We sell flying toys online, direct to homes. Our customers want a small quadcopter that follows the tilt of the hand, and most returns today come from parcel damage and worn motors. Please design the craft; the wrist controller exists.

1. Volume: 200,000 a year.
2. It obeys our wrist controller, which sends on 2.4 GHz, at 40 m in the open. With the hand level, it holds its height by itself.
3. It notices a wall on any side and backs away from it.
4. Size: no more than 190 x 190 mm in plan and 50 mm high. Mass: no more than 90 g, ready to fly.
5. A charge gives at least 6 minutes of flight. Our transport and safety files cover a 3.7 V lithium supply and a mean draw of 15 W in flight; stay within them.
6. It charges from the USB Micro-B lead that comes with the controller, at 0.5 A, within 90 minutes. Nothing has to be taken off the craft for this.
7. It glows, and can be seen from every side in the dark.
8. When it flies level into a wall, the blades must not touch the wall. A finger that comes in from the side should not reach them either.
9. It stands on the floor while a hand leans on its top with 50 N. It survives a hard landing that pushes 15 N up into any one leg.
10. In its retail box it survives a parcel drop of 0.8 m, with nothing loose or bent.
11. Customers change a propeller, a worn motor or the battery at home with a small screwdriver. No soldering and no adjusting. We post the spare, and the craft stays with them.
12. One button switches it on and off. It can't be pressed by the flat of a hand or by the lid of the box.

## Design

**What the air asks for**

Mass decides most things here, so I start with it. My budget is 70 g. When I add up estimates for the separate pieces I get nearer 76 g, so I size the drive for 76. Hover then takes 0.076 x 9.81 / 4 = 0.19 N a rotor.

The plan limit is 190 mm, and a bigger propeller needs less power. But the plastic of frame and shell, about 31 g at 170 mm, grows with the area. At 190 mm it gains 8 g, a tenth of the craft. Hover power rises with mass to the power 1.5, so by 16%, and the larger propeller wins back only 11%. I stay at 170 mm: rotor axes 86 mm apart, rings of 84 mm outside and 74 mm inside, and propellers of 68 mm.

I estimate that such a propeller hovers at 10,400 rpm and 1.6 mN m. The motor is a 7 x 16 mm brushed coreless type with 0.56 ohm, 19,000 rpm a volt and 0.5 mN m an ampere. Driving directly, it would draw 1.6 / 0.5 = 3.2 A at 0.55 + 1.79 = 2.3 V. That is 7.5 W each and 30 W in all, twice the limit. A smaller, faster propeller would suit a direct drive, but at 46 mm the ideal power is 68 / 46 = 1.5 times as high.

So I gear it, 11 teeth to 35, or 3.18 to 1. With nine tenths of the torque passing the gears, hover takes 1.6 / 3.18 / 0.9 / 0.5 = 1.1 A at 2.4 V. That is 2.6 W a motor and 10.4 W for four. Lights and logic add about 2 W.

At full power I expect 2.35 mN m at 12,600 rpm and 0.27 N a rotor. The motor then needs 2.1 V for speed and 0.9 V for its resistance, which a cell sagging to 3.15 V can just give. Four rotors lift 1.08 N, or 110 g. The processor limits each motor to 2 A, which gives just over 2.8 mN m at the rotor and, on a full cell, 0.33 N.

The cell is a 500 mAh pouch rated at 25C. Six minutes at 15 W use 1.5 Wh of its 1.85 Wh. All motors at their limit, with lights, draw about 8.5 A; the cell gives 12 A and its plug is rated at 9 A.

**Rings that guard, glow and carry**

Each rotor has a hollow ring round it, a little lower than its blades. The lower frame is its floor and the lower part of its inner wall, and the upper shell closes it. A flexible strip with nine lamps sticks to the inner wall and faces outward through translucent yellow ABS. A solid ring with lamps on its outside would leave strip and leads open to every bump.

The blades run above the rings, which end at 37 mm while the blade tips reach about 40.5 mm. To hide the tips I'd have to lower the propellers by more than 3.5 mm, and their roots have less than 3 mm over the gear collar. Or I raise the rings by 4 mm: two 0.9 mm walls round four rings, 496 x 0.9 x 4 x 4 = 7,100 mm³, or 7.5 g. That costs about 15% more hover power and uses up more than half of what is left of the 15 W. I kept the rings low, and a finger can reach over them. They must rise by at least these 4 mm, which hide the tips by only 0.5 mm, so a test finger has to set the height. That makes 84 g and 10.4 x 1.15 + 2 = 14 W, each by estimate less than a tenth under its limit, with a drive sized for 76 g, so the craft has to be weighed and flown with them.

**One leg, one motor, one spare part**

The motor hangs 6.9 mm inboard of its rotor, in a tube that continues down as the leg. This pod also holds the two bronze bushes of the rotor's shaft, so one moulding sets the distance of the gears. A motor seat in the frame and bushes in a separate bracket would leave that distance to two parts and a joint, and a customer would have to get it right. The rotor's wash enters the tube from above and leaves through two slots.

The shaft is 1.46 mm stainless steel. Its head takes the lift against the lower bush. The wheel is acetal and the pinion PA6, since unlike plastics wear less on each other. The wheel's spigot carries the propeller on a flat, under one screw.

A hard landing puts 15 N into the tube, whose rim bears on the frame's collar. Three struts join collar and ring. If the inboard one takes it all over its free 25 mm, with both ends held, the moment is 15 x 25 / 2 = 190 N mm. Its section of 5.4 x 3.9 mm with 1.3 mm walls has a modulus of about 7 mm³, so 27 MPa, against some 40 for ABS. Past the ring, the floor has a window for the motor's plug, and two ribs carry the strut's walls past it. A hand in the middle of the dome gives 50 / 4 = 12.5 N a leg. If it leans on the disc's edge toward one leg, that leg gets about 20 N and the strut 36 MPa, which leaves almost nothing. So this strut must get wider, with thicker walls, and the ribs, which are lower than it, need a sum of their own.

**Seeing walls**

Four infrared emitters look out between the rings and flash in turn. Four receivers would each need a window and a lead. I use one receiver under the board, which looks down a polycarbonate rod. A 45 degree cone in the rod's lower end, below the belly, turns level rays from all round up to it. Black sleeves and heat-shrink keep stray light away.

**Board, belly and leads**

The round board of 36 mm fits between the rings, with tabs into three of the webs for the cell's plug, the charging socket and the receiver. A barometer under foam holds the height, and the cover has air slots for it. The aerial is a quarter wave of copper wire under the dome. The button is drawn flush with the disc, to let a box lid pass over it.

The cell lies between ribs in the belly cover, under a 3 mm foam pad squeezed to 2.2 mm, which leaves room for swelling. The charging socket stands beside the belly and opens downward, so the cover stays on. Motor leads run up a duct in the pod and along the hollow inboard strut. Every lead ends in a keyed plug.

**Making and building it**

At this volume all the housings, gears and propellers are injection moulded, mostly with walls of 0.9 mm, flat floors of 1.05 mm and 0.7 degrees of draft. Hollows open up or down, so the pod's air slots run out at its shoulder and need no slides. The shaft is cold headed and ground, and the foams are die cut. Motors, bushes, cell, plugs, lamps, switch and screws are bought.

Each pod is built with bushes, foot, motor, shaft and wheel, printed with the letter of its hand, then screwed up under the frame. Strips, eyes and board go in from above, and the leads are plugged in. The shell comes down over eight pins, snaps on by its sixteen beads and takes four screws. Propellers, cell and cover are last.

**Check against the brief**

- Volume: the processes suit it, but the output isn't shown. 200,000 craft take 800,000 pods a year, so cavities and cycle times have to be worked out.
- Size: met, 170 x 170 x 45 mm. Mass: to be weighed, 70 g budgeted and about 76 g by the sum of estimates, or 84 g with the higher rings.
- Radio reach, height hold and wall sensing: to be tested.
- Supply and draw: 3.7 V, met; about 12.5 W in hover by estimate, or 14 W with those rings, to be tested in real flight. Six minutes: to be tested, with 1.5 of 1.85 Wh used at 15 W.
- Charging: about an hour at 0.5 A, plus the taper at the end; to be tested. The cover stays on: met.
- Glow: lamps all round each ring; visibility to be tested.
- Walls: met, since the ring stands 8 mm outside the blade tips. Finger: missed, as described.
- Hand on the top, hard landing and parcel drop: to be tested. The strut's margin is thin. The retail box isn't in the model yet, and has to be designed before the drop.
- Repairs: a propeller takes one screw, and the cell takes the cover's captive screw and a plug. A motor takes its pod's two screws and the propeller's one, but also the shell's four screws and its snaps, because its plug is under the dome, and the battery cover, whose edge lies across the window that the plug comes down through. With a small screwdriver, propeller and cell: met. Motor: open, until the force that frees the sixteen beads is worked out and customers have tried it. How long a motor lasts at 33,000 rpm needs a life test. No soldering: met. Nothing to adjust: met, with one risk. Both hands of propeller fit every spigot, so a customer can swap them, and the craft then won't fly. Spare pods come in two hands as well, and without a mark only the colours of their leads would tell them apart. So every blade has a moulded letter, A for a rotor that turns anticlockwise seen from above and C for a clockwise one. Pods need a printed one, since one moulding serves both hands; the model lacks it so far. The frame repeats it at each rotor, on top for the propeller and underneath for the pod.
- Button: not shown for the lid. It lies flush, but switches after 0.25 mm, and the tolerances of switch, board and shell could lift it that far. For a hand that leans hard, missed by the sum: a soft palm with 50 N puts 50 x 45 / 845 = 2.7 N on it, if it presses evenly. A switch of 1.6 N would give way, so I use one of 3.4 N. But with the palm 4 mm off centre toward the button, the pressure there is about 1.55 times as high, which makes 4.2 N. So the button must sit below the disc, at a depth that those tolerances and a test with a soft palm have to set.

Two more weak spots are mine. The gear collar is open at the top, so hair and grit can get in. It needs a lid round the propeller's hub; cooling air for the motor then needs another way in, and a test. And a craft that lands on its back rests on its dome, and its propellers hit the floor if it tips by a few degrees. Rings raised to 41 mm would meet the floor first, so that change has to cure this too.

**Before release**

The model that follows still has the low rings, open collars, narrow inboard struts, flush button and unmarked pods. All five have to change before its release.

design.py (build123d, millimetres) builds the pieces and their assembly, and ends with product, the parts list, where each made piece names the folder of its shop programs. Its other words: bodies: what moves as one, the first standing still; joins: how the copies of a body hold; joints: a tree, each at 0 in the pose drawn; flexible: thin and springy; couples: gears, screws, belts and cables; cables: drawn only; order: each copy with the way it comes from, and how far; show: about six seconds of the product at work; yearly: how many are made in a year; spec: the ratings, loads, sizes and flows of such a product; lead: screwed in along its way; drives: what moves each axis; balances: it walks, flies, swims or balances. Part 1 of 2:

FILE: design.py
"""SH-P1 gesture quadcopter: four geared rotors in lit ring guards. The nose points to -y."""
import functools
import math

from build123d import *


WALL, FLOOR_T = 0.9, 1.05  # ABS walls, and flat floors that the melt must cross
DRAFT = 0.7  # degrees
LEAN = math.tan(math.radians(DRAFT))
PRESS = 0.04  # on the diameter: the plugs' friction locks, shrunk sleeves, and the button, which shoulders trap both ways
MOTOR_PRESS = 0.06  # keeps the can from turning; ledges and lugs hold it along its axis
KNURL_PRESS = 0.06  # a knurled shaft, which cuts into its gear
BUSH_PRESS = 0.06  # taken up by the crests of fine ribs, so that the boss round them keeps under 10 MPa
SOFT_PRESS = 0.2  # in or of TPE
GATE_WELL_D, GATE_WELL_H, SPRUE_D, SPRUE_STUB = 5.5, 0.8, 3, 0.7  # a shell's sprue is nipped off in a well, which holds its stub below the face

# Rings and webs
ROTOR_PITCH = 86
ROTOR_R = ROTOR_PITCH / math.sqrt(2)
RING_OUT, RING_IN = 42, 37  # radii
CROWN_OUT, CROWN_IN = 41.5, 37.6  # where the walls would meet the crown
CROWN_ROUND_OUT, CROWN_ROUND_IN = 1.9, 1.6
RING_MID = (RING_OUT + RING_IN) / 2
BASE_Z, SEAM_Z, DECK_Z, RING_TOP, HEIGHT = 28, 32, 36.5, 37, 45
FLOOR_Z = BASE_Z + FLOOR_T
FLOOR_R = RING_OUT - WALL - 0.15  # the frame's floor lies inside the shell's skirt
WEB_END = 56
RING_PIN_R, RING_PIN_D, RING_PIN_L, RING_PIN_NOSE, RING_PIN_PLAY = 39.8, 1.4, 4.2, 1.2, 0.1  # pointed pins find their sockets from 0.7 off
CATCHES, CATCH_ARC, CATCH_LAP, CATCH_Z = (90, 150, 210, 270), 8, 0.35, BASE_Z + 0.6  # beads in the skirt snap under the floor's edge
BEAD_SLOPE, BEAD_ROOM, BEAD_LEAD_IN = 30, 0.1, 0.2  # a bead's back slopes enough to strip off the core, and lies just under the floor's edge

# Dome and top disc
DOME_R, DOME_TOP = 21.3, HEIGHT - FLOOR_T
DOME_BELLY = (19.7, 40.7)  # radius and height of the flank's middle
DISC_R = 16.4
BAND_W, BAND_RISE = 3.8, 0.35
SPINE_FROM, SPINE_TO, SPINE_W, SPINE_H = 18, 36, 16, 4
WINDOW_R, SPOKE_W, SPOKE_T, SPOKE_HUB_R = 14.8, 3.2, 1.3, 4.3  # under the disc
DISC_PEG_R, DISC_PEG_D, DISC_PEG_L, DISC_PEG_PLAY = 11, 1.5, 2.2, 0.1  # pegs locate the disc, and solvent cement holds it
BUTTON_Y, BUTTON_D, BUTTON_KEY_W, BUTTON_KEY_L, BUTTON_GAP = -9, 7, 4.4, 4.8, 0.25
BUTTON_FLANGE_D, BUTTON_SINK, BUTTON_GRIP = 8.4, 0.5, 2  # the flange stays clear of the disc at all tolerances

# Struts, collars and pods, about a rotor's axis with +x toward the craft's centre
STRUT_W, STRUT_H, STRUT_ROUND = 5.4, 3.9, 2
STRUT_STEP = 120
STRUT_BLEND = [(5, 0), (2, 0.35), (0, 1.2)]  # distance from the root, and how much wider a strut is there on each side
LEAD_STRUT_WALL = 1.3  # the inboard strut takes most of a landing
CUP_R, CUP_TOP, CUP_BOTTOM, EDGE_ROUND = 6.8, 35, 25, 0.6
LOBE_R, LOBE_TOP = 4.8, 33.5
TOWER_D, TOWER_BOTTOM, TOWER_TOP = 6.2, 22, 29.3
TUBE_R, TUBE_BOTTOM = 4.75, 9.5
DUCT_X, DUCT_W = 11.2, 2
AIR_SLOT_TURN, AIR_SLOT_W, AIR_SLOT_TOP = 56, 2.4, 21  # the rotor's wash runs down the can and leaves on both sides of the duct
EAR_X, EAR_Y, EAR_D, EAR_T, EAR_BOSS_H = 6.9, 7, 4.2, 2.2, 4.3
POD_PEG_R, POD_PEG_D, POD_PEG_L, POD_TAB_T = 8.7, 3.1, 1.5, 1.6
LEG_D, LEG_BORE = 6.6, 4
FOOT_D, FOOT_H, FOOT_STEM = 5.4, 2, 3
PINCH_X, PINCH_GAP = (18, 30), 1  # ribs that pinch the pair of motor leads in the strut
PLUG_WAY_X, PLUG_WAY_L, PLUG_WAY_W = 40.6, 4.7, 3.6  # a motor's plug goes up through the floor here
ROOT_RIB_T, ROOT_RIB_END = 1.3, 46.5  # two ribs carry the inboard strut's walls past that window into the floor

# Drive
MODULE, PINION_TEETH, WHEEL_TEETH, SHIFT, DEDENDUM = 0.3, 11, 35, 0.3, 1.4
PINION_THINNING, WHEEL_THINNING = 0.02, 0.07  # the backlash: the gears run with their centres 0.1 off either way
MOTOR_X = MODULE * (PINION_TEETH + WHEEL_TEETH) / 2
MOTOR_D, MOTOR_L, MOTOR_SHAFT, MOTOR_STUB, MOTOR_TOP = 7, 16, 1, 5, 29
MOTOR_Z = MOTOR_TOP - MOTOR_L
MOTOR_SEAT_L, MOTOR_RIB_L = 2.8, 11  # a straight seat, and six ribs that steady the can and end in its ledges
LUG_R, LUG_W, LUG_Z = 2.6, 2, MOTOR_TOP + 0.3  # two lugs in the collar lie over the can's rim
PINION_Z, PINION_W = 29.7, 2.6
WHEEL_Z, WHEEL_W = 30, 1.8
BUSH_BORE, BUSH_D, BUSH_L = 1.5, 3, 2
BUSH_SEAT_D, BUSH_RIB_R, BUSH_BOSS_R = 3.2, 0.2, 2.7
END_FLOAT = 0.4
SHAFT_D, SHAFT_TOP, SHAFT_HEAD_D, SHAFT_HEAD_H = 1.46, 34.5, 2.6, 0.7
KNURL_D, KNURL_L, KNURL_STEP = 1.25, 4, 0.2  # a knurl of 0.3 pitch raises this end to 1.4, which passes the bushes
SHAFT_Z = TOWER_BOTTOM - END_FLOAT / 2 - SHAFT_HEAD_H
SHAFT_L = SHAFT_TOP - SHAFT_Z
SPIGOT_D, SPIGOT_TOP, FLAT_X, FLAT_L, SPIGOT_PLAY = 3.3, 39.7, 1.25, 3, 0.1
SPIGOT_GATE_X, SPIGOT_WELL_W, SPIGOT_WELL_H = -1.1, 1.2, 0.4  # the gate lies in a notch, below the propeller's seat

# Propeller
HUB_D, HUB_Z, HUB_TOP, HUB_WAIST, RECESS_D = 5, 32.2, 42, 39.1, 3.2
BLADES, BLADE_EDGE, CAMBER = 3, 0.5, 0.05
BLADE_ROWS = [  # radius; leading edge y and z; trailing edge y and z; thickness
    (1.2, 1.5, 41.2, -1.3, 39.9, 1.2),
    (8.5, 2.1, 41.1, -7.3, 36.0, 1.15),
    (31.4, 2.5, 40.3, -3.2, 38.2, 0.9),
    (32.6, 2.2, 40.2, -2.8, 38.3, 0.9),
    (33.4, 1.6, 39.9, -2.1, 38.5, 0.85),
    (33.9, 0.6, 39.6, -1.1, 38.9, 0.8),
]
# Rotors 1 to 4: bearing from the centre, hand (1 is anticlockwise from above), where a blade points
ROTORS = [(315, -1, 206), (225, 1, 335), (135, -1, 22), (45, 1, 15)]
# Raised letters tell the hands apart: A for an anticlockwise rotor, C for a clockwise one
LETTER_RISE, LETTER_ROOT, LETTER_X, LETTER_Y = 0.2, 0.3, 12, 2  # x and y on a blade
LETTER_A = [(-1.1, -1.3), (-0.67, -1.3), (-0.47, -0.7), (0.47, -0.7), (0.67, -1.3), (1.1, -1.3), (0.25, 1.3), (-0.25, 1.3)]
LETTER_A_HOLE = [(-0.36, -0.35), (0.36, -0.35), (0, 0.75)]
LETTER_C = [(-0.5, -1.3), (0.5, -1.3), (0.9, -0.9), (0.9, -0.5), (0.45, -0.5), (0.45, -0.85), (-0.45, -0.85), (-0.45, 0.85),
            (0.45, 0.85), (0.45, 0.5), (0.9, 0.5), (0.9, 0.9), (0.5, 1.3), (-0.5, 1.3), (-0.9, 0.9), (-0.9, -0.9)]

# Screws: 1.4 mm, for plastics. Each enters two diameters or more, and locks in the thread that it forms.
SCREW_D, SCREW_SHORT, SCREW_LONG = 1.4, 4, 5
PILOT_D, CLEAR_D, BOSS_D, COUNTERBORE_D = 1.1, 1.6, 3.2, 4.1
SHELL_SCREW_R, SHELL_SCREW_Z = 35, 29.5
GUARD_D, GUARD_TOP, CLIP_D = COUNTERBORE_D + 2 * WALL, 32.4, 1  # a cup round each shell screw; a post pinches the eye's leads against it
CAPTIVE_D, CAPTIVE_PITCH, CAPTIVE_L, CAPTIVE_THREAD, CAPTIVE_WAIST, CAPTIVE_HOLE = 1.7, 0.6, 8, 3.4, 1.2, 1.35  # the cover's screw

# Lights and eyes
STRIP_W, STRIP_T, STRIP_GAP, LAMPS, LAMP_STEP = 2.7, 0.2, 20, 9, 40
STRIP_R, STRIP_Z = RING_IN + WALL + 0.06, FLOOR_Z + 0.1
EYE_D, EYE_L, EYE_FLANGE_D, EYE_FLANGE_T, EYE_NOSE = 4.4, 4.8, 5.4, 0.7, 1.1
TONGUE_W, EYE_SEAT_D = 5.7, EYE_D - 0.1  # the shells squeeze the soft sleeve
EMITTER_D, EMITTER_L, EMITTER_RIM, EMITTER_LEG, EMITTER_PITCH = 3, 5.2, 1, 3.5, 2.54  # T-1 lamp
EMITTER_R = WEB_END - EYE_L - EMITTER_RIM
SHRINK_T, BOOT_LAP, BOOT_TAIL = 0.3, 1.6, 4.5  # black heat-shrink
RECEIVER_Y, RECEIVER_W, RECEIVER_L, RECEIVER_BODY_H, RECEIVER_H = -20.4, 4, 5, 2.4, 4  # IRM-H638T, looking down
HOOD_FROM, HOOD_TO = 0.6, 4.2  # under the board
GUIDE_D, GUIDE_Z, GUIDE_TOP, GUIDE_CONE_R, GUIDE_FLANGE_D, GUIDE_FLANGE_T = 4.2, 12, 27, 1.8, 6.6, 1

# Belly and cell
BELLY_W, BELLY_L, BELLY_Z = 30, 54, 17.4
BELLY_SIDE, BELLY_END = 35, 17  # straight lengths between the cut corners
HOOK_W, HOOK_LAP = 6, 1.2
COVER_SCREW_Y, COVER_EAR_H, COVER_EAR_T = 29.2, 4.4, 1
VENT_Y, VENT_L, VENT_W, VENT_STEP = 21.5, 4, 1.2, 2.6
CELL_W, CELL_L, CELL_T, CELL_BOARD = 25, 33, 7.5, 3  # size 752530
CELL_Z = BELLY_Z + WALL
CELL_PLAY, CELL_RIB_H, CELL_STOP_X = 0.3, 4, 10.3
PAD_W, PAD_L, PAD_T, PAD_ROUND = 8, 20, 3, 2  # squeezed to 2.2 by a new cell, and to 1.45 by one that has swollen a tenth

# Flight board and its plugs
BOARD_R, BOARD_T, BOARD_Z, BOARD_TAB_W, BOARD_TAB_END = 18, 0.8, 31.5, 10, 24
CELL_TAB, CHARGE_TAB, RECEIVER_TAB = 90, 180, 270  # bearings
BOARD_TOP = BOARD_Z + BOARD_T
RIM_R = 15.3  # sockets and posts stand on this circle
SCREW_POSTS, PEG_POSTS = (158, 338), (68, 248)  # the screws stand beside the cell, not over it
TAB_STOP_R, TAB_STOP_SPAN, TAB_STOP_D, TAB_STOP_GAP = 22.6, 6.4, 1.8, 0.2  # posts in the shell take the push of the cell's plug and the charging plug
MOTOR_SOCKETS = [bearing for bearing, _, _ in ROTORS]
LIGHT_TURN = -21
LIGHT_SOCKETS = [bearing + LIGHT_TURN for bearing in MOTOR_SOCKETS]
EYES = [270, 180, 90, 0]
LEAD_PLUG = dict(w=4.25, d=3.2, h=4.2, pitch=1.25, pin=0.4, hole=0.5, proud=0.8)  # PicoBlade, 2 ways
CELL_PLUG = dict(w=5.9, d=4.4, h=5.5, pitch=2.0, pin=0.8, hole=1.0, proud=7.2)  # BT2.0; the leads leave the plug's grip sideways
CELL_SOCKET_Y = 20.5
USB_R, USB_W, USB_D, USB_H, USB_SHEET, USB_DEPTH = 20.5, 7.5, 2.45, 5, 0.3, 3.5  # USB Micro-B, upright: its mouth is 6.9 x 1.85
USB_LEGS, USB_SLOT_W = [(-2.8, 1.075, 1.2), (2.8, 1.075, 1.2), (0, -1.075, 1.6)], 0.5  # x, y and length of each leg's slot
SWITCH_W, SWITCH_BODY_H, SWITCH_H, SWITCH_KNOB_D, SWITCH_TRAVEL = 6, 3.5, 9.5, 3.5, 0.25
BAROMETER_AT, FOAM_AT, FOAM_D, FOAM_T = (10.7, -5.2), (10.3, -5.2), 5, 4  # the foam gives over the sensor, and stays clear of the screw
AERIAL_AT, AERIAL_D, AERIAL_HOLE, AERIAL_RISE, AERIAL_RUN, AERIAL_BEND, AERIAL_TAIL = (4.4, 11.6), 0.6, 0.8, 8.5, 22.5, 1.5, 1.3
LEAD_D, CELL_LEAD_D, CELL_LEAD_X, CELL_LEAD_Z = 0.6, 1.2, 7.3, 19.6  # 28 and 22 AWG, thin wall

UP = (Align.CENTER, Align.CENTER, Align.MIN)
AT_ROTOR = [Rot(0, 0, bearing) * Pos(ROTOR_R, 0) * Rot(0, 0, 180) for bearing, _, _ in ROTORS]
EARS = [(EAR_X, side * EAR_Y) for side in (1, -1)]
AT_EARS = Pos(EAR_X, 0) * Rot(0, 0, 90)
OUTER_STRUTS = (STRUT_STEP, -STRUT_STEP)
AT_CATCH = [Rot(0, 0, a - CATCH_ARC / 2) for a in CATCHES]
USB_PLACE = Rot(0, 0, CHARGE_TAB) * Pos(USB_R, 0) * Rot(0, 0, 90)


def polar(radius, angle):
    return radius * math.cos(math.radians(angle)), radius * math.sin(math.radians(angle))


def outline(points, plane=Plane.XZ):
    """A closed sketch through (u, v) or (u, v, corner radius)."""
    with BuildSketch() as sketch:
        with BuildLine():
            Polyline(*[p[:2] for p in points], close=True)
        make_face()
        for u, v, radius in (p for p in points if len(p) == 3):
            fillet(sketch.vertices().sort_by_distance((u, v, 0))[0], radius)
    face = sketch.face()
    return plane * (face if face.normal_at().Z > 0 else -face)


def post(d, root, tip, mode=Mode.ADD, lean=LEAN):
    """A round boss or core pin, d across at the height root, that narrows toward the height tip."""
    small = d / 2 - lean * abs(tip - root)
    with Locations((0, 0, min(root, tip))):
        if not lean:
            Cylinder(d / 2, abs(tip - root), align=UP, mode=mode)
        else:
            Cone(*((d / 2, small) if tip > root else (small, d / 2)), abs(tip - root), align=UP, mode=mode)


def slab(length, width, z0, z1, mode=Mode.ADD):
    with Locations((0, 0, z0)):
        Box(length, width, z1 - z0, align=UP, mode=mode)


def peg(d, root, tip, lead_in=0.3, lean=0.6):
    """A straight peg with a lead-in."""
    nose = tip - math.copysign(lead_in, tip - root)
    post(d, root, nose, lean=0)
    post(d, nose, tip, lean=lean)


def rounded_boss(span, width, height):
    """A round or round-ended boss on the face between frame and pod, up or down, with its far edge rounded."""
    with BuildPart() as boss:
        with BuildSketch(Plane.XY.offset(BASE_Z)):
            if span:
                SlotCenterToCenter(span, width)
            else:
                Circle(width / 2)
        extrude(amount=height, taper=DRAFT)
        fillet(boss.edges().group_by(Axis.Z)[-1 if height > 0 else 0], EDGE_ROUND)
    return boss.part


def catch(points):
    """A short arc of this section about a rotor's axis, at each of the ring's catches."""
    with BuildPart() as arc:
        revolve(outline(points), Axis.Z, CATCH_ARC)
    return [at * arc.part for at in AT_CATCH]


def letter(hand, low, high):
    """The letter of a rotor's hand, from the height low to high."""
    with BuildPart() as part:
        extrude(outline(LETTER_A if hand > 0 else LETTER_C, Plane.XY.offset(low)), amount=high - low)
        if hand > 0:
            extrude(outline(LETTER_A_HOLE, Plane.XY.offset(low)), amount=high - low, mode=Mode.SUBTRACT)
    return part.part


# ---------------------------------------------------------------- upper shell

def dome(inset, top, crown_r=DISC_R):
    """The dome's solid, its flank moved in by inset."""
    foot = (DOME_R - inset, DECK_Z - 0.5)
    belly = (DOME_BELLY[0] - inset * 0.9, DOME_BELLY[1] - inset * 0.45)
    crown = (crown_r, top)
    with BuildPart() as part:
        with BuildSketch(Plane.XZ):
            with BuildLine():
                ThreePointArc(foot, belly, crown)
                Polyline(crown, (0, top), (0, SEAM_Z + 1), (foot[0] + 0.1, SEAM_Z + 1), foot)
            make_face()
        revolve(axis=Axis.Z)
    return part.part


def deck(inset, bottom):
    """The plate between the rings, with its four webs and the spines that run up into the dome."""
    with BuildPart() as spine:
        foot = DECK_Z - 0.3 - inset * 1.05
        loft([outline([(-k * SPINE_W / 2, foot), (k * SPINE_W / 2, foot), (0, foot + k * SPINE_H)], Plane.YZ.offset(x))
              for x, k in ((SPINE_FROM, 1), (SPINE_TO, 0.06))], ruled=True)
    with BuildPart() as part:
        with BuildSketch(Plane.XY.offset(bottom)):
            Rectangle(2 * (WEB_END - inset), 2 * (WEB_END - inset))
        extrude(amount=DECK_Z - inset - bottom, taper=DRAFT)
        fillet(part.faces().sort_by(Axis.Z)[-1].edges(), 1.3 - inset)
        with Locations(*AT_ROTOR):
            post(2 * RING_MID, BASE_Z - 2, RING_TOP, Mode.SUBTRACT, lean=0)
        with PolarLocations(0, 4):
            add(spine.part)
    return part.part


@functools.cache
def shell_skin():
    """The shell's outside, as one solid."""
    with BuildPart() as ring:
        revolve(outline([(RING_IN, BASE_Z), (RING_IN, SEAM_Z), (CROWN_IN, RING_TOP, CROWN_ROUND_IN),
                         (CROWN_OUT, RING_TOP, CROWN_ROUND_OUT), (RING_OUT, BASE_Z)]), Axis.Z)
    with BuildPart() as band:
        add(dome(-BAND_RISE, DOME_TOP - 0.1, DISC_R + BAND_RISE * 0.45))
        with Locations((DOME_R, 0)):
            slab(2 * (DOME_R - DISC_R - 0.5), BAND_W, DECK_Z - 0.2, DOME_TOP, Mode.INTERSECT)
    with BuildPart() as skin:
        add(deck(0, BASE_Z))
        with Locations(*AT_ROTOR):
            add(ring.part)
        add(dome(0, DOME_TOP))
        with PolarLocations(0, 4, 45):
            add(band.part)
    return skin.part


@functools.cache
def make_upper_shell():
    ceiling = RING_TOP - WALL
    with BuildPart() as channel:
        revolve(outline([(RING_IN - 1, BASE_Z - 1), (RING_IN - 1, SEAM_Z), (RING_IN + WALL, SEAM_Z),
                         (CROWN_IN + WALL - 0.1, ceiling, CROWN_ROUND_IN - WALL), (CROWN_OUT - WALL + 0.05, ceiling, CROWN_ROUND_OUT - WALL),
                         (RING_OUT - WALL + 0.05, BASE_Z - 1)]), Axis.Z)
        crest = FLOOR_R - CATCH_LAP  # the skirt springs off the core over these beads, by 1.2% of its diameter
        back = [(r, CATCH_Z - BEAD_ROOM + (r - FLOOR_R) * math.tan(math.radians(BEAD_SLOPE))) for r in (crest, RING_OUT)]
        add(catch([(RING_OUT, BASE_Z), (crest + BEAD_LEAD_IN, BASE_Z), (crest, BASE_Z + BEAD_LEAD_IN), *back]), mode=Mode.SUBTRACT)
    with BuildPart() as notch:  # for an eye and the frame's tongue under it
        with BuildSketch(Plane.YZ.offset(WEB_END - 2)):
            with Locations((0, SEAM_Z)):
                Circle(EYE_SEAT_D / 2)
                Trapezoid(TONGUE_W + 0.4, 5, 88.5, align=(Align.CENTER, Align.MAX))
        extrude(amount=3)
    with BuildPart() as room:
        add(deck(WALL, BASE_Z - 1))
        with Locations(*AT_ROTOR):
            add(channel.part)
        add(dome(WALL, DOME_TOP - SPOKE_T))
        with Locations(*AT_ROTOR), Locations(*[polar(RING_PIN_R, a) for a in OUTER_STRUTS]):  # sockets for the frame's pins
            post(3, RING_TOP, FLOOR_Z, Mode.SUBTRACT)
        with PolarLocations(SHELL_SCREW_R, 4):  # screw bosses
            post(BOSS_D, RING_TOP + 1, SHELL_SCREW_Z + WALL, Mode.SUBTRACT)
        with PolarLocations(DISC_PEG_R, 4, 45):  # bosses for the disc's pegs
            post(BOSS_D, DOME_TOP, DOME_TOP - DISC_PEG_L, Mode.SUBTRACT)
        post(2 * SPOKE_HUB_R - 0.2, DOME_TOP, DOME_TOP - SPOKE_T - GATE_WELL_H, Mode.SUBTRACT)
        with Locations(*[Rot(0, 0, a) * Pos(TAB_STOP_R, 0) for a in (CELL_TAB, CHARGE_TAB)]), GridLocations(0, TAB_STOP_SPAN, 1, 2):
            post(TAB_STOP_D, RING_TOP + 1, BOARD_TOP + TAB_STOP_GAP, Mode.SUBTRACT)
    with BuildPart() as shell:
        add(shell_skin())
        add(room.part, mode=Mode.SUBTRACT)
        with PolarLocations(0, 4):
            add(notch.part, mode=Mode.SUBTRACT)
        with BuildSketch(Plane.XY.offset(DOME_TOP)) as windows:  # leave four spokes, which feed the melt from the middle
            Circle(WINDOW_R)
            with PolarLocations(0, 2, 45, 180):
                Rectangle(2 * DOME_R, SPOKE_W, mode=Mode.SUBTRACT)
            Circle(SPOKE_HUB_R, mode=Mode.SUBTRACT)
            fillet(windows.vertices(), 1.2)
        extrude(amount=-SPOKE_T - 0.1, mode=Mode.SUBTRACT)
        post(GATE_WELL_D, DOME_TOP, DOME_TOP - GATE_WELL_H, Mode.SUBTRACT, lean=0.3)
        post(SPRUE_D, DOME_TOP - GATE_WELL_H, DOME_TOP - GATE_WELL_H + SPRUE_STUB)
        with Locations(*AT_ROTOR), Locations(*[polar(RING_PIN_R, a) for a in OUTER_STRUTS]):
            post(RING_PIN_D + RING_PIN_PLAY, FLOOR_Z, ceiling - 0.2, Mode.SUBTRACT, lean=0)
            post(RING_PIN_D + RING_PIN_PLAY + 0.6, FLOOR_Z, FLOOR_Z + 0.6, Mode.SUBTRACT, lean=0.6)
        with PolarLocations(SHELL_SCREW_R, 4):
            post(PILOT_D, SHELL_SCREW_Z, DECK_Z - WALL, Mode.SUBTRACT, lean=0)
        with PolarLocations(DISC_PEG_R, 4, 45):
            post(DISC_PEG_D + DISC_PEG_PLAY, DOME_TOP - DISC_PEG_L, DOME_TOP, Mode.SUBTRACT, lean=0)
    return shell.part


def button_shape(grow):
    """Round, with a key toward the nose that keeps its symbol upright."""
    with BuildSketch() as shape:
        Circle(BUTTON_D / 2 + grow)
        RectangleRounded(BUTTON_KEY_W + 2 * grow, BUTTON_KEY_L + grow, 0.3 + grow, align=(Align.CENTER, Align.MAX))
    return shape.sketch


@functools.cache
def make_top_disc():
    """The dome's lid. Its underside is z = 0."""
    with BuildPart() as disc:
        revolve(outline([(0, 0), (DISC_R, 0), (DISC_R - 0.4, FLOOR_T, 0.8), (0, FLOOR_T)]), Axis.Z)
        extrude(Pos(0, BUTTON_Y) * button_shape(BUTTON_GAP), amount=FLOOR_T, mode=Mode.SUBTRACT)
        with PolarLocations(DISC_PEG_R, 4, 45):
            peg(DISC_PEG_D, 0, -DISC_PEG_L)
    return disc.part


@functools.cache
def make_power_button():
    """Sits on the switch's stem, flush with the disc. The disc's underside is z = 0."""
    seat = BOARD_TOP + SWITCH_H - DOME_TOP
    with BuildPart() as button:
        extrude(Pos(0, 0, -BUTTON_SINK) * button_shape(0), amount=FLOOR_T + BUTTON_SINK)
        post(BUTTON_FLANGE_D, -BUTTON_SINK, -BUTTON_SINK - WALL)
        post(SWITCH_KNOB_D + 2 * WALL + 0.1, -BUTTON_SINK - WALL, seat - BUTTON_GRIP)
        post(SWITCH_KNOB_D - PRESS, seat - BUTTON_GRIP, seat, Mode.SUBTRACT, lean=0)
        post(SWITCH_KNOB_D + 0.3, seat - BUTTON_GRIP, seat - BUTTON_GRIP + 0.3, Mode.SUBTRACT, lean=0.7)
        post(SWITCH_KNOB_D - 0.8, seat, 0, Mode.SUBTRACT)
    return button.part


# ---------------------------------------------------------------- lower frame

def strut_section(x, inset=0.0, wider=0.0):
    half, top, rounding = STRUT_W / 2 - inset + wider, BASE_Z + STRUT_H - inset, STRUT_ROUND - inset
    return outline([(-half, BASE_Z), (half, BASE_Z), (half - 0.3, top, rounding), (0.3 - half, top, rounding)], Plane.YZ.offset(x))


def strut_channel(wall, x0, x1):
    with BuildPart() as channel:
        extrude(strut_section(x0, wall), amount=x1 - x0)
    return channel.part


def strut(root):
    """From the collar at root to the ring, and blended into both."""
    stations = [(root + x, wider) for x, wider in STRUT_BLEND[::-1]] + [(RING_IN + 0.3 - x, wider) for x, wider in STRUT_BLEND]
    with BuildPart() as bar:
        loft([strut_section(x, wider=wider) for x, wider in stations], ruled=True)
    return bar.part


def spider():
    """One ring's inner wall and floor, its three struts and the collar round the gears."""
    with BuildPart() as part:
        add(strut(MOTOR_X + LOBE_R / 2))
        with Locations(*[Rot(0, 0, a) for a in OUTER_STRUTS]):
            add(strut(CUP_R / 2))
        for x, radius, top in ((0, CUP_R, CUP_TOP), (MOTOR_X, LOBE_R, LOBE_TOP)):
            with Locations((x, 0)):
                add(rounded_boss(0, 2 * radius + 0.1, top - BASE_Z))
        with Locations(AT_EARS):  # ears for the pod's screws
            add(rounded_boss(2 * EAR_Y, EAR_D - 0.2, EAR_BOSS_H))
        for x, radius in ((0, CUP_R), (MOTOR_X, LOBE_R)):
            with Locations((x, 0)):
                post(2 * (radius - WALL - 0.02), CUP_TOP, BASE_Z, Mode.SUBTRACT)
        with Locations((MOTOR_X, 0)), GridLocations(0, LUG_R + LOBE_R - WALL / 2, 1, 2):
            slab(LUG_W, LOBE_R - WALL / 2 - LUG_R, LUG_Z, LUG_Z + FLOOR_T)
        revolve(outline([(RING_IN - 0.05, BASE_Z), (FLOOR_R, BASE_Z), (FLOOR_R, FLOOR_Z), (RING_IN + WALL + 0.04, FLOOR_Z),
                         (RING_IN + WALL, SEAM_Z), (RING_IN, SEAM_Z)]), Axis.Z)
        with BuildPart(mode=Mode.PRIVATE) as rib:
            extrude(outline([(RING_IN + 0.3, BASE_Z), (ROOT_RIB_END, BASE_Z), (ROOT_RIB_END, FLOOR_Z), (ROTOR_R - BOARD_R, BOARD_Z - 0.4),
                             (RING_IN + 0.3, SEAM_Z - 0.1)]), amount=ROOT_RIB_T / 2, both=True)
        with GridLocations(0, PLUG_WAY_W + ROOT_RIB_T, 1, 2):
            add(rib.part)
        add(catch([(FLOOR_R - 1.6, FLOOR_Z), (FLOOR_R, FLOOR_Z), (FLOOR_R - 0.4, FLOOR_Z + 0.6), (FLOOR_R - 1.4, FLOOR_Z + 0.6)]))  # ramps for the skirt's beads
        with Locations(*[polar(RING_PIN_R, a) for a in OUTER_STRUTS]):
            peg(RING_PIN_D, FLOOR_Z, FLOOR_Z + RING_PIN_L, RING_PIN_NOSE, 0.3)
    return part.part


@functools.cache
def frame_hollows():
    """What is open to the frame's underside: the struts' channels, the room under the lugs, rebates, pilot holes and counterbores."""
    with BuildPart() as lead_way:  # the inboard strut carries the motor leads through collar and ring wall
        add(strut_channel(LEAD_STRUT_WALL, MOTOR_X + MOTOR_D / 2 - 0.5, RING_IN + WALL + 0.6))
        with Locations(*[(x, side * (PINCH_GAP / 2 + 1)) for x in PINCH_X for side in (1, -1)]):
            slab(WALL, 2, BASE_Z, SEAM_Z, Mode.SUBTRACT)
    with BuildPart() as rebate:  # a degree longer than its bead at each end
        floor = FLOOR_R - CATCH_LAP - 0.15
        revolve(outline([(floor, BASE_Z), (RING_OUT, BASE_Z), (RING_OUT, CATCH_Z), (floor, CATCH_Z)], Plane.XZ.rotated((0, 0, -1))), Axis.Z, CATCH_ARC + 2)
    with BuildPart() as hollows:
        post(GATE_WELL_D, BASE_Z, BASE_Z + GATE_WELL_H, lean=0.3)
        with Locations(*AT_ROTOR):
            add(lead_way.part)
            with Locations(*AT_CATCH):
                add(rebate.part)
            with Locations((MOTOR_X, 0)):
                post(2 * (LOBE_R - WALL) + 0.1, BASE_Z, LUG_Z)
            with Locations(*[Rot(0, 0, a) for a in OUTER_STRUTS]):
                add(strut_channel(WALL, POD_PEG_R - POD_PEG_D / 2 - 0.1, RING_IN - 0.2))
            with Locations(*EARS):
                post(PILOT_D, BASE_Z, BASE_Z + EAR_BOSS_H - WALL, lean=0)
        with PolarLocations(SHELL_SCREW_R, 4):
            post(COUNTERBORE_D + 0.05, BASE_Z, SHELL_SCREW_Z)
        with Locations((0, COVER_SCREW_Y)):
            post(CAPTIVE_HOLE, BASE_Z, BASE_Z + CAPTIVE_L - COVER_EAR_H + 0.6, lean=0)
    return hollows.part


@functools.cache
def make_lower_frame():
    with BuildPart() as cradle:  # the tongue in a web's face and a rib behind it take the eye's flange between them
        for x0, thick in ((WEB_END - WALL - 0.1, WALL), (WEB_END - EYE_NOSE - EYE_FLANGE_T - 0.1 - WALL, WALL)):
            extrude(outline([(-TONGUE_W / 2 - 0.05, BASE_Z), (TONGUE_W / 2 + 0.05, BASE_Z), (TONGUE_W / 2 - 0.05, SEAM_Z), (0.05 - TONGUE_W / 2, SEAM_Z)],
                            Plane.YZ.offset(x0)), amount=thick)
        with Locations(Pos(WEB_END, 0, SEAM_Z) * Rot(0, 90, 0)):
            Cylinder(EYE_SEAT_D / 2, 2 * EYE_L, mode=Mode.SUBTRACT)
    with BuildPart() as frame:
        with BuildSketch(Plane.XY.offset(BASE_Z)):
            Rectangle(2 * (WEB_END - WALL - 0.1), 2 * (WEB_END - WALL - 0.1))
            with Locations(*AT_ROTOR):
                Circle(RING_MID, mode=Mode.SUBTRACT)
        extrude(amount=FLOOR_T)
        with Locations(*AT_ROTOR):
            add(spider())
        for at, (_, hand, _) in zip(AT_ROTOR, ROTORS):  # its letter stands on an ear, for the propeller, and under the ring, for the pod
            add([at * place * letter(hand, -LETTER_ROOT, LETTER_RISE)
                 for place in (Pos(EAR_X, EAR_Y - 0.4, BASE_Z + EAR_BOSS_H), Pos(-RING_MID, 0, BASE_Z) * Rot(180, 0, 0))])
        with PolarLocations(0, 4):
            add(cradle.part)
        with PolarLocations(SHELL_SCREW_R, 4):
            post(GUARD_D, BASE_Z, GUARD_TOP)
            post(BOSS_D + 0.8, GUARD_TOP, SHELL_SCREW_Z + WALL, Mode.SUBTRACT, lean=0.12)
            post(CLEAR_D, BASE_Z, SEAM_Z, Mode.SUBTRACT, lean=0)
            with Locations((0, GUARD_D / 2 + PINCH_GAP + CLIP_D / 2 - 0.03)):
                peg(CLIP_D, FLOOR_Z, SEAM_Z)
        post(GATE_WELL_D + 2 * FLOOR_T + 0.4, FLOOR_Z, FLOOR_Z + GATE_WELL_H, lean=0.6)
        with Locations(*[polar(RIM_R, a) for a in SCREW_POSTS]):
            post(BOSS_D, FLOOR_Z, BOARD_Z)
            post(PILOT_D, BASE_Z, BOARD_Z, Mode.SUBTRACT, lean=0)
        with Locations(*[polar(RIM_R, a) for a in PEG_POSTS]):
            post(2.4, FLOOR_Z, BOARD_Z)
            peg(CLEAR_D - 0.2, BOARD_Z, BOARD_TOP + 0.5)
        with Locations((0, COVER_SCREW_Y)):
            post(2 * CAPTIVE_D, FLOOR_Z, BASE_Z + CAPTIVE_L - COVER_EAR_H + 0.6 + WALL)
        add(frame_hollows(), mode=Mode.SUBTRACT)
        post(SPRUE_D, BASE_Z + GATE_WELL_H, BASE_Z + GATE_WELL_H - SPRUE_STUB)
        with BuildSketch(Plane.XY.offset(BASE_Z)):
            with Locations((0, CELL_SOCKET_Y)):
                RectangleRounded(CELL_PLUG["w"] + 1.5, CELL_PLUG["d"] + 1.4, 0.6)
            with Locations(USB_PLACE):
                RectangleRounded(USB_W + 0.8, USB_D + 0.8, 0.4)
            with Locations((0, RECEIVER_Y)):
                RectangleRounded(RECEIVER_W + 2 * SHRINK_T + 0.6, RECEIVER_L + 2 * SHRINK_T + 0.6, 0.4)
            with Locations(*AT_ROTOR), Locations((PLUG_WAY_X, 0)):
                RectangleRounded(PLUG_WAY_L, PLUG_WAY_W, 0.4)
            with Locations((0, -BELLY_L / 2 - 0.1)):  # the cover's hook goes through here
                Rectangle(HOOK_W + 0.4, HOOK_LAP + WALL + 0.5, align=(Align.CENTER, Align.MIN))
            with Locations((0, VENT_Y)), GridLocations(5 * VENT_STEP, 0, 2, 1):  # air for the barometer
                SlotOverall(VENT_L, VENT_W, rotation=90)
        extrude(amount=FLOOR_T, mode=Mode.SUBTRACT)
    return frame.part


# ---------------------------------------------------------------- motor pod

def duct(width, root, tip):
    """The leads' duct beside the motor, width across at the height root."""
    with BuildPart() as part:
        with BuildSketch(Plane.XY.offset(root)):
            with Locations((DUCT_X - 1, 0)):
                SlotCenterToCenter(2, width)
        extrude(amount=tip - root, taper=DRAFT)
    return part.part


def bush_seat(mouth, way):
    """A bore with six crush ribs and a lead-in, from the height mouth up or down."""
    with BuildPart() as seat:
        with BuildSketch(Plane.XY.offset(mouth)):
            Circle(BUSH_SEAT_D / 2)
            with PolarLocations((BUSH_D - BUSH_PRESS) / 2 + BUSH_RIB_R, 6):
                Circle(BUSH_RIB_R, mode=Mode.SUBTRACT)
        extrude(amount=way * BUSH_L)
        post(BUSH_SEAT_D + 0.2, mouth, mouth + way * 0.35, lean=0.7)
    return seat.part


@functools.cache
def pod_hollows():
    """What is open to the pod's top: cup, motor seat, duct and the upper bush's seat."""
    seat, well = (MOTOR_D - MOTOR_PRESS) / 2, TUBE_BOTTOM + FLOOR_T
    with BuildPart() as motor_room:
        revolve(outline([(0, well), (seat - 0.05, well, 0.5), (seat, MOTOR_Z), (seat, MOTOR_Z + MOTOR_SEAT_L),
                         (seat + 0.22, MOTOR_Z + MOTOR_SEAT_L + 0.5), (TUBE_R - WALL, BASE_Z), (0, BASE_Z)]), Axis.Z)
        with BuildPart(mode=Mode.PRIVATE) as rib:
            crest, top = seat + 0.015, MOTOR_Z + MOTOR_RIB_L
            extrude(outline([(crest, MOTOR_Z), (crest, top), (seat + 0.45, top + 1), (seat + 0.45, well), (seat - 0.5, well), (seat - 0.45, MOTOR_Z)]), amount=0.35, both=True)
            extrude(outline([(-0.35, well), (0.35, well), (0.2, top + 1), (-0.2, top + 1)], Plane.YZ), amount=TUBE_R, mode=Mode.INTERSECT)
        with PolarLocations(0, 6, 30):
            add(rib.part, mode=Mode.SUBTRACT)
    with BuildPart() as hollows:
        revolve(outline([(BUSH_BOSS_R + 0.05, CUP_BOTTOM + FLOOR_T), (CUP_R - WALL - 0.05, CUP_BOTTOM + FLOOR_T, 0.4), (CUP_R - WALL, BASE_Z), (BUSH_BOSS_R, BASE_Z)]), Axis.Z)
        with Locations((MOTOR_X, 0)):
            post(2 * TUBE_R, BASE_Z, CUP_BOTTOM, Mode.SUBTRACT, lean=-LEAN)
            add(motor_room.part)
        add(duct(DUCT_W + 0.45, BASE_Z, well))
        add(bush_seat(TOWER_TOP, -1))
        post(BUSH_BORE + 0.7, TOWER_TOP - BUSH_L, TOWER_BOTTOM + BUSH_L)
    return hollows.part


@functools.cache
def make_motor_pod():
    """Carries motor and bushes on parallel bores, and is the craft's leg. With motor and gears it is the spare part. Heights are from the floor."""
    with BuildPart() as tube:
        low = TUBE_R - LEAN * (BASE_Z - TUBE_BOTTOM)
        revolve(outline([(LEG_BORE / 2 + 0.2, FOOT_H), (LEG_D / 2 - 0.3, FOOT_H, 0.4), (LEG_D / 2, TUBE_BOTTOM), (low, TUBE_BOTTOM, 0.8), (TUBE_R, BASE_Z), (0, BASE_Z),
                         (0, TUBE_BOTTOM), (LEG_BORE / 2 - 0.1, TUBE_BOTTOM), (LEG_BORE / 2, FOOT_H + FOOT_STEM), (LEG_BORE / 2, FOOT_H + 0.3)]), Axis.Z)
    with BuildPart() as air_slot:  # open at the tube's shoulder, so that it draws without a slide
        half = AIR_SLOT_W / 2
        extrude(outline([(-half, TUBE_BOTTOM), (half, TUBE_BOTTOM), (half - 0.15, AIR_SLOT_TOP, 0.8), (0.15 - half, AIR_SLOT_TOP, 0.8)], Plane.YZ), amount=TUBE_R + 0.1)
        post(LEG_D + 0.1, TUBE_BOTTOM, AIR_SLOT_TOP, Mode.SUBTRACT, lean=-LEAN)
    with BuildPart() as pod:
        revolve(outline([(0, TOWER_BOTTOM), (TOWER_D / 2 - 0.15, TOWER_BOTTOM, 0.7), (TOWER_D / 2, CUP_BOTTOM), (CUP_R - 0.05, CUP_BOTTOM, 1.2),
                         (CUP_R + 0.05, BASE_Z), (BUSH_BOSS_R, BASE_Z), (BUSH_BOSS_R - 0.03, TOWER_TOP), (0, TOWER_TOP)]), Axis.Z)
        with Locations((MOTOR_X, 0)):
            add(tube.part)
        add(duct(DUCT_W + 0.45 + 2 * WALL, BASE_Z, TUBE_BOTTOM + 0.05))
        with Locations(AT_EARS):
            add(rounded_boss(2 * EAR_Y, EAR_D, -EAR_T))
        with Locations(*[Rot(0, 0, a) * Pos(POD_PEG_R - 1.5, 0) for a in OUTER_STRUTS]):
            add(rounded_boss(3, POD_PEG_D + 0.5, -POD_TAB_T))
        with Locations(*[polar(POD_PEG_R, a) for a in OUTER_STRUTS]):  # pegs that locate it in the outer struts
            peg(POD_PEG_D, BASE_Z, BASE_Z + POD_PEG_L)
        add(pod_hollows(), mode=Mode.SUBTRACT)
        add(bush_seat(TOWER_BOTTOM, 1), mode=Mode.SUBTRACT)
        with Locations((MOTOR_X, 0)), Locations(Rot(0, 0, AIR_SLOT_TURN), Rot(0, 0, -AIR_SLOT_TURN)):
            add(air_slot.part, mode=Mode.SUBTRACT)
        with Locations(*EARS):
            post(CLEAR_D, BASE_Z - EAR_T, BASE_Z, Mode.SUBTRACT, lean=0)
    return pod.part


@functools.cache
def make_foot():
    stem, top = (LEG_BORE + SOFT_PRESS) / 2, FOOT_H + FOOT_STEM
    with BuildPart() as foot:
        revolve(outline([(0, 0), (FOOT_D / 2 - 0.3, 0, 0.8), (FOOT_D / 2, FOOT_H), (stem, FOOT_H), (stem, top - 0.4), (stem - 0.3, top),
                         (1, top), (0.9, FOOT_H - 0.4), (0, FOOT_H - 0.4)]), Axis.Z)
    return foot.part


# ---------------------------------------------------------------- gears, shaft and propellers

def gear_sketch(teeth, shift, thinning):
    """Involute teeth of 20 degrees; one points along +x."""
    pitch, pressure = MODULE * teeth / 2, math.radians(20)
    base, tip, root = pitch * math.cos(pressure), pitch + MODULE * (1 + shift), pitch - MODULE * (DEDENDUM - shift)
    involute = lambda a: math.tan(a) - a
    thick = MODULE * (math.pi / 2 + 2 * shift * math.tan(pressure)) - thinning
    half = lambda r: math.degrees(thick / (2 * pitch) + involute(pressure) - involute(math.acos(min(base / r, 1))))
    start, step = max(base, root), 360 / teeth
    with BuildSketch() as gear:
        with BuildLine():
            for middle in (k * step for k in range(teeth)):
                for side in (-1, 1):
                    ThreePointArc(*[polar(r, middle + side * half(r)) for r in (start, (start + tip) / 2, tip)])
                    if start > root:
                        Line(*[polar(r, middle + side * half(start)) for r in (root, start)])
                Line(polar(tip, middle - half(tip)), polar(tip, middle + half(tip)))
                Line(polar(root, middle + half(start)), polar(root, middle + step - half(start)))
        make_face()
    face = gear.face()
    return face if face.normal_at().Z > 0 else -face


@functools.cache
def make_pinion():
    with BuildPart() as pinion:
        extrude(gear_sketch(PINION_TEETH, SHIFT, PINION_THINNING), amount=PINION_W)
        post(MOTOR_SHAFT - KNURL_PRESS, 0, PINION_W, Mode.SUBTRACT, lean=0)
        post(MOTOR_SHAFT + 0.25, 0, 0.3, Mode.SUBTRACT, lean=0.6)
    return pinion.part


def spigot(play):
    """The wheel's spigot, with the flat that drives the propeller."""
    with BuildPart() as part:
        post(SPIGOT_D + play, WHEEL_Z + WHEEL_W, SPIGOT_TOP, lean=LEAN * 0.8)
        with Locations((FLAT_X + play / 2 + 1, 0)):
            slab(2, SPIGOT_D + 1, SPIGOT_TOP - FLAT_L + play * 2, SPIGOT_TOP, Mode.SUBTRACT)
    return part.part


@functools.cache
def make_gear_wheel():
    top, hub_z = WHEEL_Z + WHEEL_W, TOWER_TOP + END_FLOAT / 2
    with BuildPart() as wheel:
        extrude(Plane.XY.offset(WHEEL_Z) * gear_sketch(WHEEL_TEETH, -SHIFT, WHEEL_THINNING), amount=WHEEL_W)
        revolve(outline([(1.9, top), (2, top - 0.9, 0.3), (3.7, top - 0.9, 0.3), (3.8, top)]), Axis.Z, mode=Mode.SUBTRACT)
        post(BUSH_D, WHEEL_Z, hub_z)  # runs on the upper bush
        add(spigot(0))
        pilot, knurl, step = BUSH_BORE / 2, (KNURL_D - KNURL_PRESS) / 2, SHAFT_TOP - KNURL_L  # the bore's floor sets the end float
        revolve(outline([(0, hub_z), (pilot + 0.15, hub_z), (pilot, hub_z + 0.3), (pilot, step), (knurl, step + 2 * KNURL_STEP), (knurl, SHAFT_TOP), (0, SHAFT_TOP)]),
                Axis.Z, mode=Mode.SUBTRACT)
        post(PILOT_D, SPIGOT_TOP, SPIGOT_TOP - SCREW_SHORT, Mode.SUBTRACT, lean=0)
        with Locations((-SPIGOT_D / 2, 0)):
            slab(SPIGOT_D, SPIGOT_WELL_W, SPIGOT_TOP - SPIGOT_WELL_H, SPIGOT_TOP, Mode.SUBTRACT)
    return wheel.part


@functools.cache
def make_rotor_shaft():
    """Its head takes the propeller's lift against the lower bush; the top end is stepped down and knurled."""
    r, end, step = SHAFT_D / 2, KNURL_D / 2, SHAFT_L - KNURL_L
    with BuildPart() as shaft:
        revolve(outline([(0, 0), (SHAFT_HEAD_D / 2, 0, 0.25), (SHAFT_HEAD_D / 2, SHAFT_HEAD_H), (r, SHAFT_HEAD_H), (r, step), (end, step + KNURL_STEP),
                         (end, SHAFT_L - 0.3), (end - 0.15, SHAFT_L), (0, SHAFT_L)]), Axis.Z)
    return shaft.part


def camber_line(row, hand, lift=0.0, edge=0.0):
    """Leading edge, middle and trailing edge of a blade's section, as (y, z)."""
    _, y0, z0, y1, z1, _ = row
    return [(hand * y0, z0 + edge), (hand * (y0 + y1) / 2, (z0 + z1) / 2 + CAMBER * (y0 - y1) + lift), (hand * y1, z1 + edge)]


def propeller(hand):
    with BuildPart() as blade:
        for row in BLADE_ROWS:
            upper, lower = (camber_line(row, hand, side * row[5] / 2, side * BLADE_EDGE / 2) for side in (1, -1))
            with BuildSketch(Plane.YZ.offset(row[0])):
                with BuildLine():
                    ThreePointArc(*upper)
                    Line(upper[2], lower[2])
                    ThreePointArc(*lower[::-1])
                    Line(lower[0], upper[0])
                make_face()
        loft(ruled=True)
    with BuildPart() as part:
        revolve(outline([(0, HUB_Z), (HUB_D / 2 - 0.07, HUB_Z), (HUB_D / 2, HUB_WAIST), (HUB_D / 2, HUB_TOP, 0.4), (0, HUB_TOP)]), Axis.Z)
        with PolarLocations(0, BLADES):
            add(blade.part)
        add(spigot(SPIGOT_PLAY), mode=Mode.SUBTRACT)
        post(RECESS_D, HUB_TOP, SPIGOT_TOP + WALL, Mode.SUBTRACT)
        post(CLEAR_D, SPIGOT_TOP, HUB_TOP, Mode.SUBTRACT, lean=0)
    return part.part


def lettered(part, hand):
    """Raises the hand's letter on top of every blade, which keeps the balance."""
    with BuildPart() as mark:
        add(Pos(LETTER_X, -hand * LETTER_Y, 0) * letter(hand, HUB_Z, HUB_TOP))
        add(Pos(0, 0, LETTER_RISE) * part, mode=Mode.INTERSECT)
    with BuildPart() as marked:
        add(part)
        with PolarLocations(0, BLADES):
            add(mark.part)
    return marked.part


@functools.cache
def make_propeller_ccw():
    return lettered(propeller(1), 1)


@functools.cache
def make_propeller_cw():
    with BuildPart() as part:
        add(propeller(1))
        mirror(about=Plane.XZ, mode=Mode.REPLACE)
    return lettered(part.part, -1)


# ---------------------------------------------------------------- belly, eyes, board

def belly(inset):
    x, y, side, end = BELLY_W / 2 - inset, BELLY_L / 2 - inset, BELLY_SIDE / 2 - inset / 3, BELLY_END / 2 - inset / 2
    quarter = [(x, side), (end, y)]
    half = quarter + [(-u, v) for u, v in quarter[::-1]]
    corners = [(u, v, 3.5 - inset) for u, v in half + [(-u, -v) for u, v in half]]
    with BuildPart() as part:
        extrude(outline(corners, Plane.XY.offset(BASE_Z)), amount=BELLY_Z + inset - BASE_Z, taper=1.5)
        fillet(part.faces().sort_by(Axis.Z)[0].edges(), 1.7 - inset)
    return part.part


@functools.cache
def make_battery_cover():
    front, lip = -BELLY_L / 2, FLOOR_Z + 0.1
    with BuildPart() as rib:  # its face at x = 0 guides the cell
        extrude(outline([(0, CELL_Z), (1.5, CELL_Z), (1.5, CELL_Z + CELL_RIB_H), (0.8, CELL_Z + CELL_RIB_H), (0, CELL_Z + CELL_RIB_H - 1.5)]), amount=WALL / 2, both=True)
    with BuildPart() as cover:
        add(belly(0))
        with BuildSketch(Plane.XY.offset(BASE_Z)):
            with Locations((0, COVER_SCREW_Y - 2)):
                SlotCenterToCenter(4, EAR_D, rotation=90)
        extrude(amount=-COVER_EAR_H, taper=DRAFT)
        with Locations((0, COVER_SCREW_Y)):  # the screw's thread draws back into the ear, and cannot drop through its hole
            post(CAPTIVE_D + 0.4, BASE_Z, BASE_Z - COVER_EAR_H + COVER_EAR_T, Mode.SUBTRACT)
            post(CAPTIVE_HOLE, BASE_Z - COVER_EAR_H, BASE_Z, Mode.SUBTRACT, lean=0)
        add(belly(WALL), mode=Mode.SUBTRACT)
        extrude(outline([(front, BASE_Z), (front + WALL, BASE_Z), (front + WALL, lip + WALL), (front - HOOK_LAP, lip + WALL), (front - HOOK_LAP, lip + 0.25),
                         (front - HOOK_LAP + 0.4, lip), (front, lip)], Plane.YZ), amount=HOOK_W / 2, both=True)
        with PolarLocations(CELL_L / 2 + CELL_PLAY, 2, 90), GridLocations(0, 2 * CELL_STOP_X, 1, 2):
            add(rib.part)
        with PolarLocations(CELL_W / 2 + CELL_PLAY, 2), GridLocations(0, CELL_L / 2, 1, 2):
            add(rib.part)
        with Locations((0, RECEIVER_Y)):  # seat of the light guide
            post(GUIDE_D + 2 * WALL + 0.2, CELL_Z, CELL_Z + 2)
            post(GUIDE_D + 0.1, BELLY_Z, CELL_Z + 2, Mode.SUBTRACT, lean=0)
        with BuildSketch(Plane.XY.offset(BELLY_Z)):
            with Locations((0, VENT_Y)), GridLocations(VENT_STEP, 0, 5, 1):
                SlotOverall(VENT_L, VENT_W, rotation=90)
        extrude(amount=WALL, mode=Mode.SUBTRACT)
    return cover.part


@functools.cache
def make_eye_sleeve():
    """Narrows an emitter's beam, so that it misses the rings. The mouth is at z = EYE_L."""
    r, bore, flange = EYE_D / 2, (EMITTER_D - SOFT_PRESS) / 2, EYE_L - EYE_NOSE
    with BuildPart() as sleeve:
        revolve(outline([(bore + 0.2, 0), (r, 0), (r, flange - EYE_FLANGE_T), (EYE_FLANGE_D / 2, flange - EYE_FLANGE_T), (EYE_FLANGE_D / 2, flange),
                         (r, flange), (r, EYE_L, 0.25), (bore + 0.15, EYE_L), (bore, 2.8), (bore, 0.3)]), Axis.Z)
    return sleeve.part


@functools.cache
def make_light_guide():
    """Looks out all round below the belly: its polished cone mirrors level rays up the rod to the receiver."""
    with BuildPart() as guide:
        post(GUIDE_FLANGE_D, BELLY_Z, BELLY_Z - GUIDE_FLANGE_T)
        post(GUIDE_D + 0.2, BELLY_Z - GUIDE_FLANGE_T, GUIDE_Z)
        post(GUIDE_D, BELLY_Z, GUIDE_TOP)
        post(2 * GUIDE_CONE_R, GUIDE_Z, GUIDE_Z + GUIDE_CONE_R - 0.1, Mode.SUBTRACT, lean=1)
    return guide.part


def socket_place(angle):
    """A lead's socket stands on the board's rim, its two pins side by side."""
    return Rot(0, 0, angle) * Pos(RIM_R, 0) * Rot(0, 0, 90)


@functools.cache
def make_flight_board():
    with BuildPart() as board:
        with BuildSketch() as shape:
            Circle(BOARD_R)
            with Locations(*[Rot(0, 0, a) for a in (CELL_TAB, CHARGE_TAB, RECEIVER_TAB)]):
                Rectangle(BOARD_TAB_END, BOARD_TAB_W, align=(Align.MIN, Align.CENTER))
            fillet(shape.vertices().filter_by(lambda v: abs(v.Y) > 1), 1)
            with Locations(*[polar(RIM_R, a) for a in SCREW_POSTS + PEG_POSTS]):
                Circle(CLEAR_D / 2, mode=Mode.SUBTRACT)
            with Locations(*map(socket_place, MOTOR_SOCKETS + LIGHT_SOCKETS + EYES)), GridLocations(LEAD_PLUG["pitch"], 0, 2, 1):
                Circle(LEAD_PLUG["hole"] / 2, mode=Mode.SUBTRACT)
            with Locations((0, CELL_SOCKET_Y)), GridLocations(CELL_PLUG["pitch"], 0, 2, 1):
                Circle(CELL_PLUG["hole"] / 2, mode=Mode.SUBTRACT)
            for x, y, length in USB_LEGS:
                with Locations(USB_PLACE * Pos(x, y)):
                    SlotOverall(length, USB_SLOT_W, mode=Mode.SUBTRACT)
            with Locations(AERIAL_AT):
                Circle(AERIAL_HOLE / 2, mode=Mode.SUBTRACT)
        extrude(amount=BOARD_T)
    return board.part

@functools.cache
def make_aerial():
    """A quarter wave at 2.4 GHz. The board's top is z = 0."""
    with BuildPart() as aerial:
        with BuildLine(Plane.XZ):
            FilletPolyline((0, -AERIAL_TAIL), (0, AERIAL_RISE), (-AERIAL_RUN, AERIAL_RISE), radius=AERIAL_BEND)
        with BuildSketch(Plane.XY.offset(-AERIAL_TAIL)):
            Circle(AERIAL_D / 2)
        sweep()
    return aerial.part


@functools.cache
def make_barometer_foam():
    with BuildPart() as foam:
        Cylinder(FOAM_D / 2, FOAM_T, align=UP)
    return foam.part


@functools.cache
def make_foam_pad():
    with BuildPart() as pad:
        with BuildSketch():
            RectangleRounded(PAD_W, PAD_L, PAD_ROUND)
        extrude(amount=PAD_T)
    return pad.part


# ---------------------------------------------------------------- bought parts

def make_motor_can():
    with BuildPart() as can:
        post(MOTOR_D, -MOTOR_L, 0, lean=0)
        fillet(can.edges().group_by(Axis.Z)[-1], 0.4)
        post(2.5, 0, 0.5, lean=0)  # front bearing
        post(MOTOR_D - 1, -MOTOR_L, 0.4 - MOTOR_L, Mode.SUBTRACT, lean=0)  # the brush cap lies inside the rim
        post(MOTOR_SHAFT + 0.06, 2 - MOTOR_L, 0.5, Mode.SUBTRACT, lean=0)
    return can.part


def make_motor_shaft():
    # Ordered with a straight knurl under the pinion; drawn plain
    with BuildPart() as shaft:
        post(MOTOR_SHAFT, 3 - MOTOR_L, MOTOR_STUB, lean=0)
        chamfer(shaft.edges().group_by(Axis.Z)[-1], 0.1)
    return shaft.part


def make_bush():
    with BuildPart() as bush:
        Cylinder(BUSH_D / 2, BUSH_L, align=UP)
        chamfer(bush.edges().filter_by(GeomType.CIRCLE), 0.1)
        Hole(BUSH_BORE / 2)
    return bush.part


def make_screw(length):
    with BuildPart() as screw:
        revolve(outline([(0, -length), (0.15, -length), (SCREW_D / 2, 1.1 - length), (SCREW_D / 2, 0), (1.33, 0), (1.33, 1.15, 0.6), (0, 1.15)]), Axis.Z)
        with PolarLocations(0, 2, 0, 180):
            slab(1.5, 0.35, 0.55, 1.2, Mode.SUBTRACT)
    return screw.part


def make_captive_screw():
    r, waist, thread = CAPTIVE_D / 2, CAPTIVE_WAIST / 2, CAPTIVE_THREAD - CAPTIVE_L
    with BuildPart() as screw:
        revolve(outline([(0, -CAPTIVE_L), (waist, -CAPTIVE_L), (r, 0.4 - CAPTIVE_L), (r, thread), (waist, thread + 0.2), (waist, 0), (1.6, 0), (1.6, 1.3, 0.6), (0, 1.3)]), Axis.Z)
        with PolarLocations(0, 2, 0, 180):
            slab(1.8, 0.4, 0.55, 1.4, Mode.SUBTRACT)
    return screw.part


def make_light_strip():
    with BuildPart() as strip:
        revolve(outline([(STRIP_R, 0), (STRIP_R + STRIP_T, 0), (STRIP_R + STRIP_T, STRIP_W), (STRIP_R, STRIP_W)], Plane.XZ.rotated((0, 0, STRIP_GAP / 2))), Axis.Z, 360 - STRIP_GAP)
        with PolarLocations(STRIP_R + STRIP_T + 0.3, LAMPS, LAMP_STEP / 2):
            slab(0.8, 2, 0.75, STRIP_W - 0.75)
    return strip.part


def make_emitter():
    with BuildPart() as lamp:
        revolve(outline([(0, 0), (1.9, 0), (1.9, EMITTER_RIM), (EMITTER_D / 2, EMITTER_RIM), (EMITTER_D / 2, EMITTER_L, 1.45), (0, EMITTER_L)]), Axis.Z)
        with GridLocations(0, EMITTER_PITCH, 1, 2):
            slab(0.5, 0.5, -EMITTER_LEG, 0)
    return lamp.part


def make_eye_boot():
    """Shrunk over the sleeve's end, the lamp's back and its solder joints, and pinched shut round the leads. The lamp's base is z = 0."""
    r, rim, top = (EYE_D - PRESS) / 2, 1.95, EMITTER_RIM + BOOT_LAP
    with BuildPart() as boot:
        revolve(outline([(0, -0.8), (rim, -0.8), (r + SHRINK_T, 0), (r + SHRINK_T, top), (r, top), (r, EMITTER_RIM), (rim, EMITTER_RIM), (rim, 0), (0, 0)]), Axis.Z)
        with BuildSketch(Plane.XY.offset(-BOOT_TAIL)):
            SlotCenterToCenter(EMITTER_PITCH, LEAD_D + 2 * SHRINK_T + 0.1, rotation=90)
        extrude(amount=BOOT_TAIL - 0.4)
        with GridLocations(0, EMITTER_PITCH, 1, 2):
            slab(LEAD_D, LEAD_D, -BOOT_TAIL, 0, Mode.SUBTRACT)
    return boot.part


def make_receiver():
    with BuildPart() as receiver:
        slab(RECEIVER_W, RECEIVER_L, 0, RECEIVER_BODY_H)
        revolve(outline([(0, RECEIVER_BODY_H), (1.7, RECEIVER_BODY_H), (1.7, RECEIVER_H, 1.5), (0, RECEIVER_H)]), Axis.Z)
        with GridLocations(RECEIVER_W + 1.4, 2.54, 2, 2):
            slab(1.6, 0.6, 0, 0.3)
    return receiver.part


def make_receiver_hood():
    """Shrunk round the receiver, which then sees only the end of the light guide."""
    with BuildPart() as hood:
        with BuildSketch(Plane.XY.offset(HOOD_FROM)):
            RectangleRounded(RECEIVER_W + 2 * SHRINK_T, RECEIVER_L + 2 * SHRINK_T, SHRINK_T)
            Rectangle(RECEIVER_W - PRESS, RECEIVER_L - PRESS, mode=Mode.SUBTRACT)
        extrude(amount=HOOD_TO - HOOD_FROM)
    return hood.part
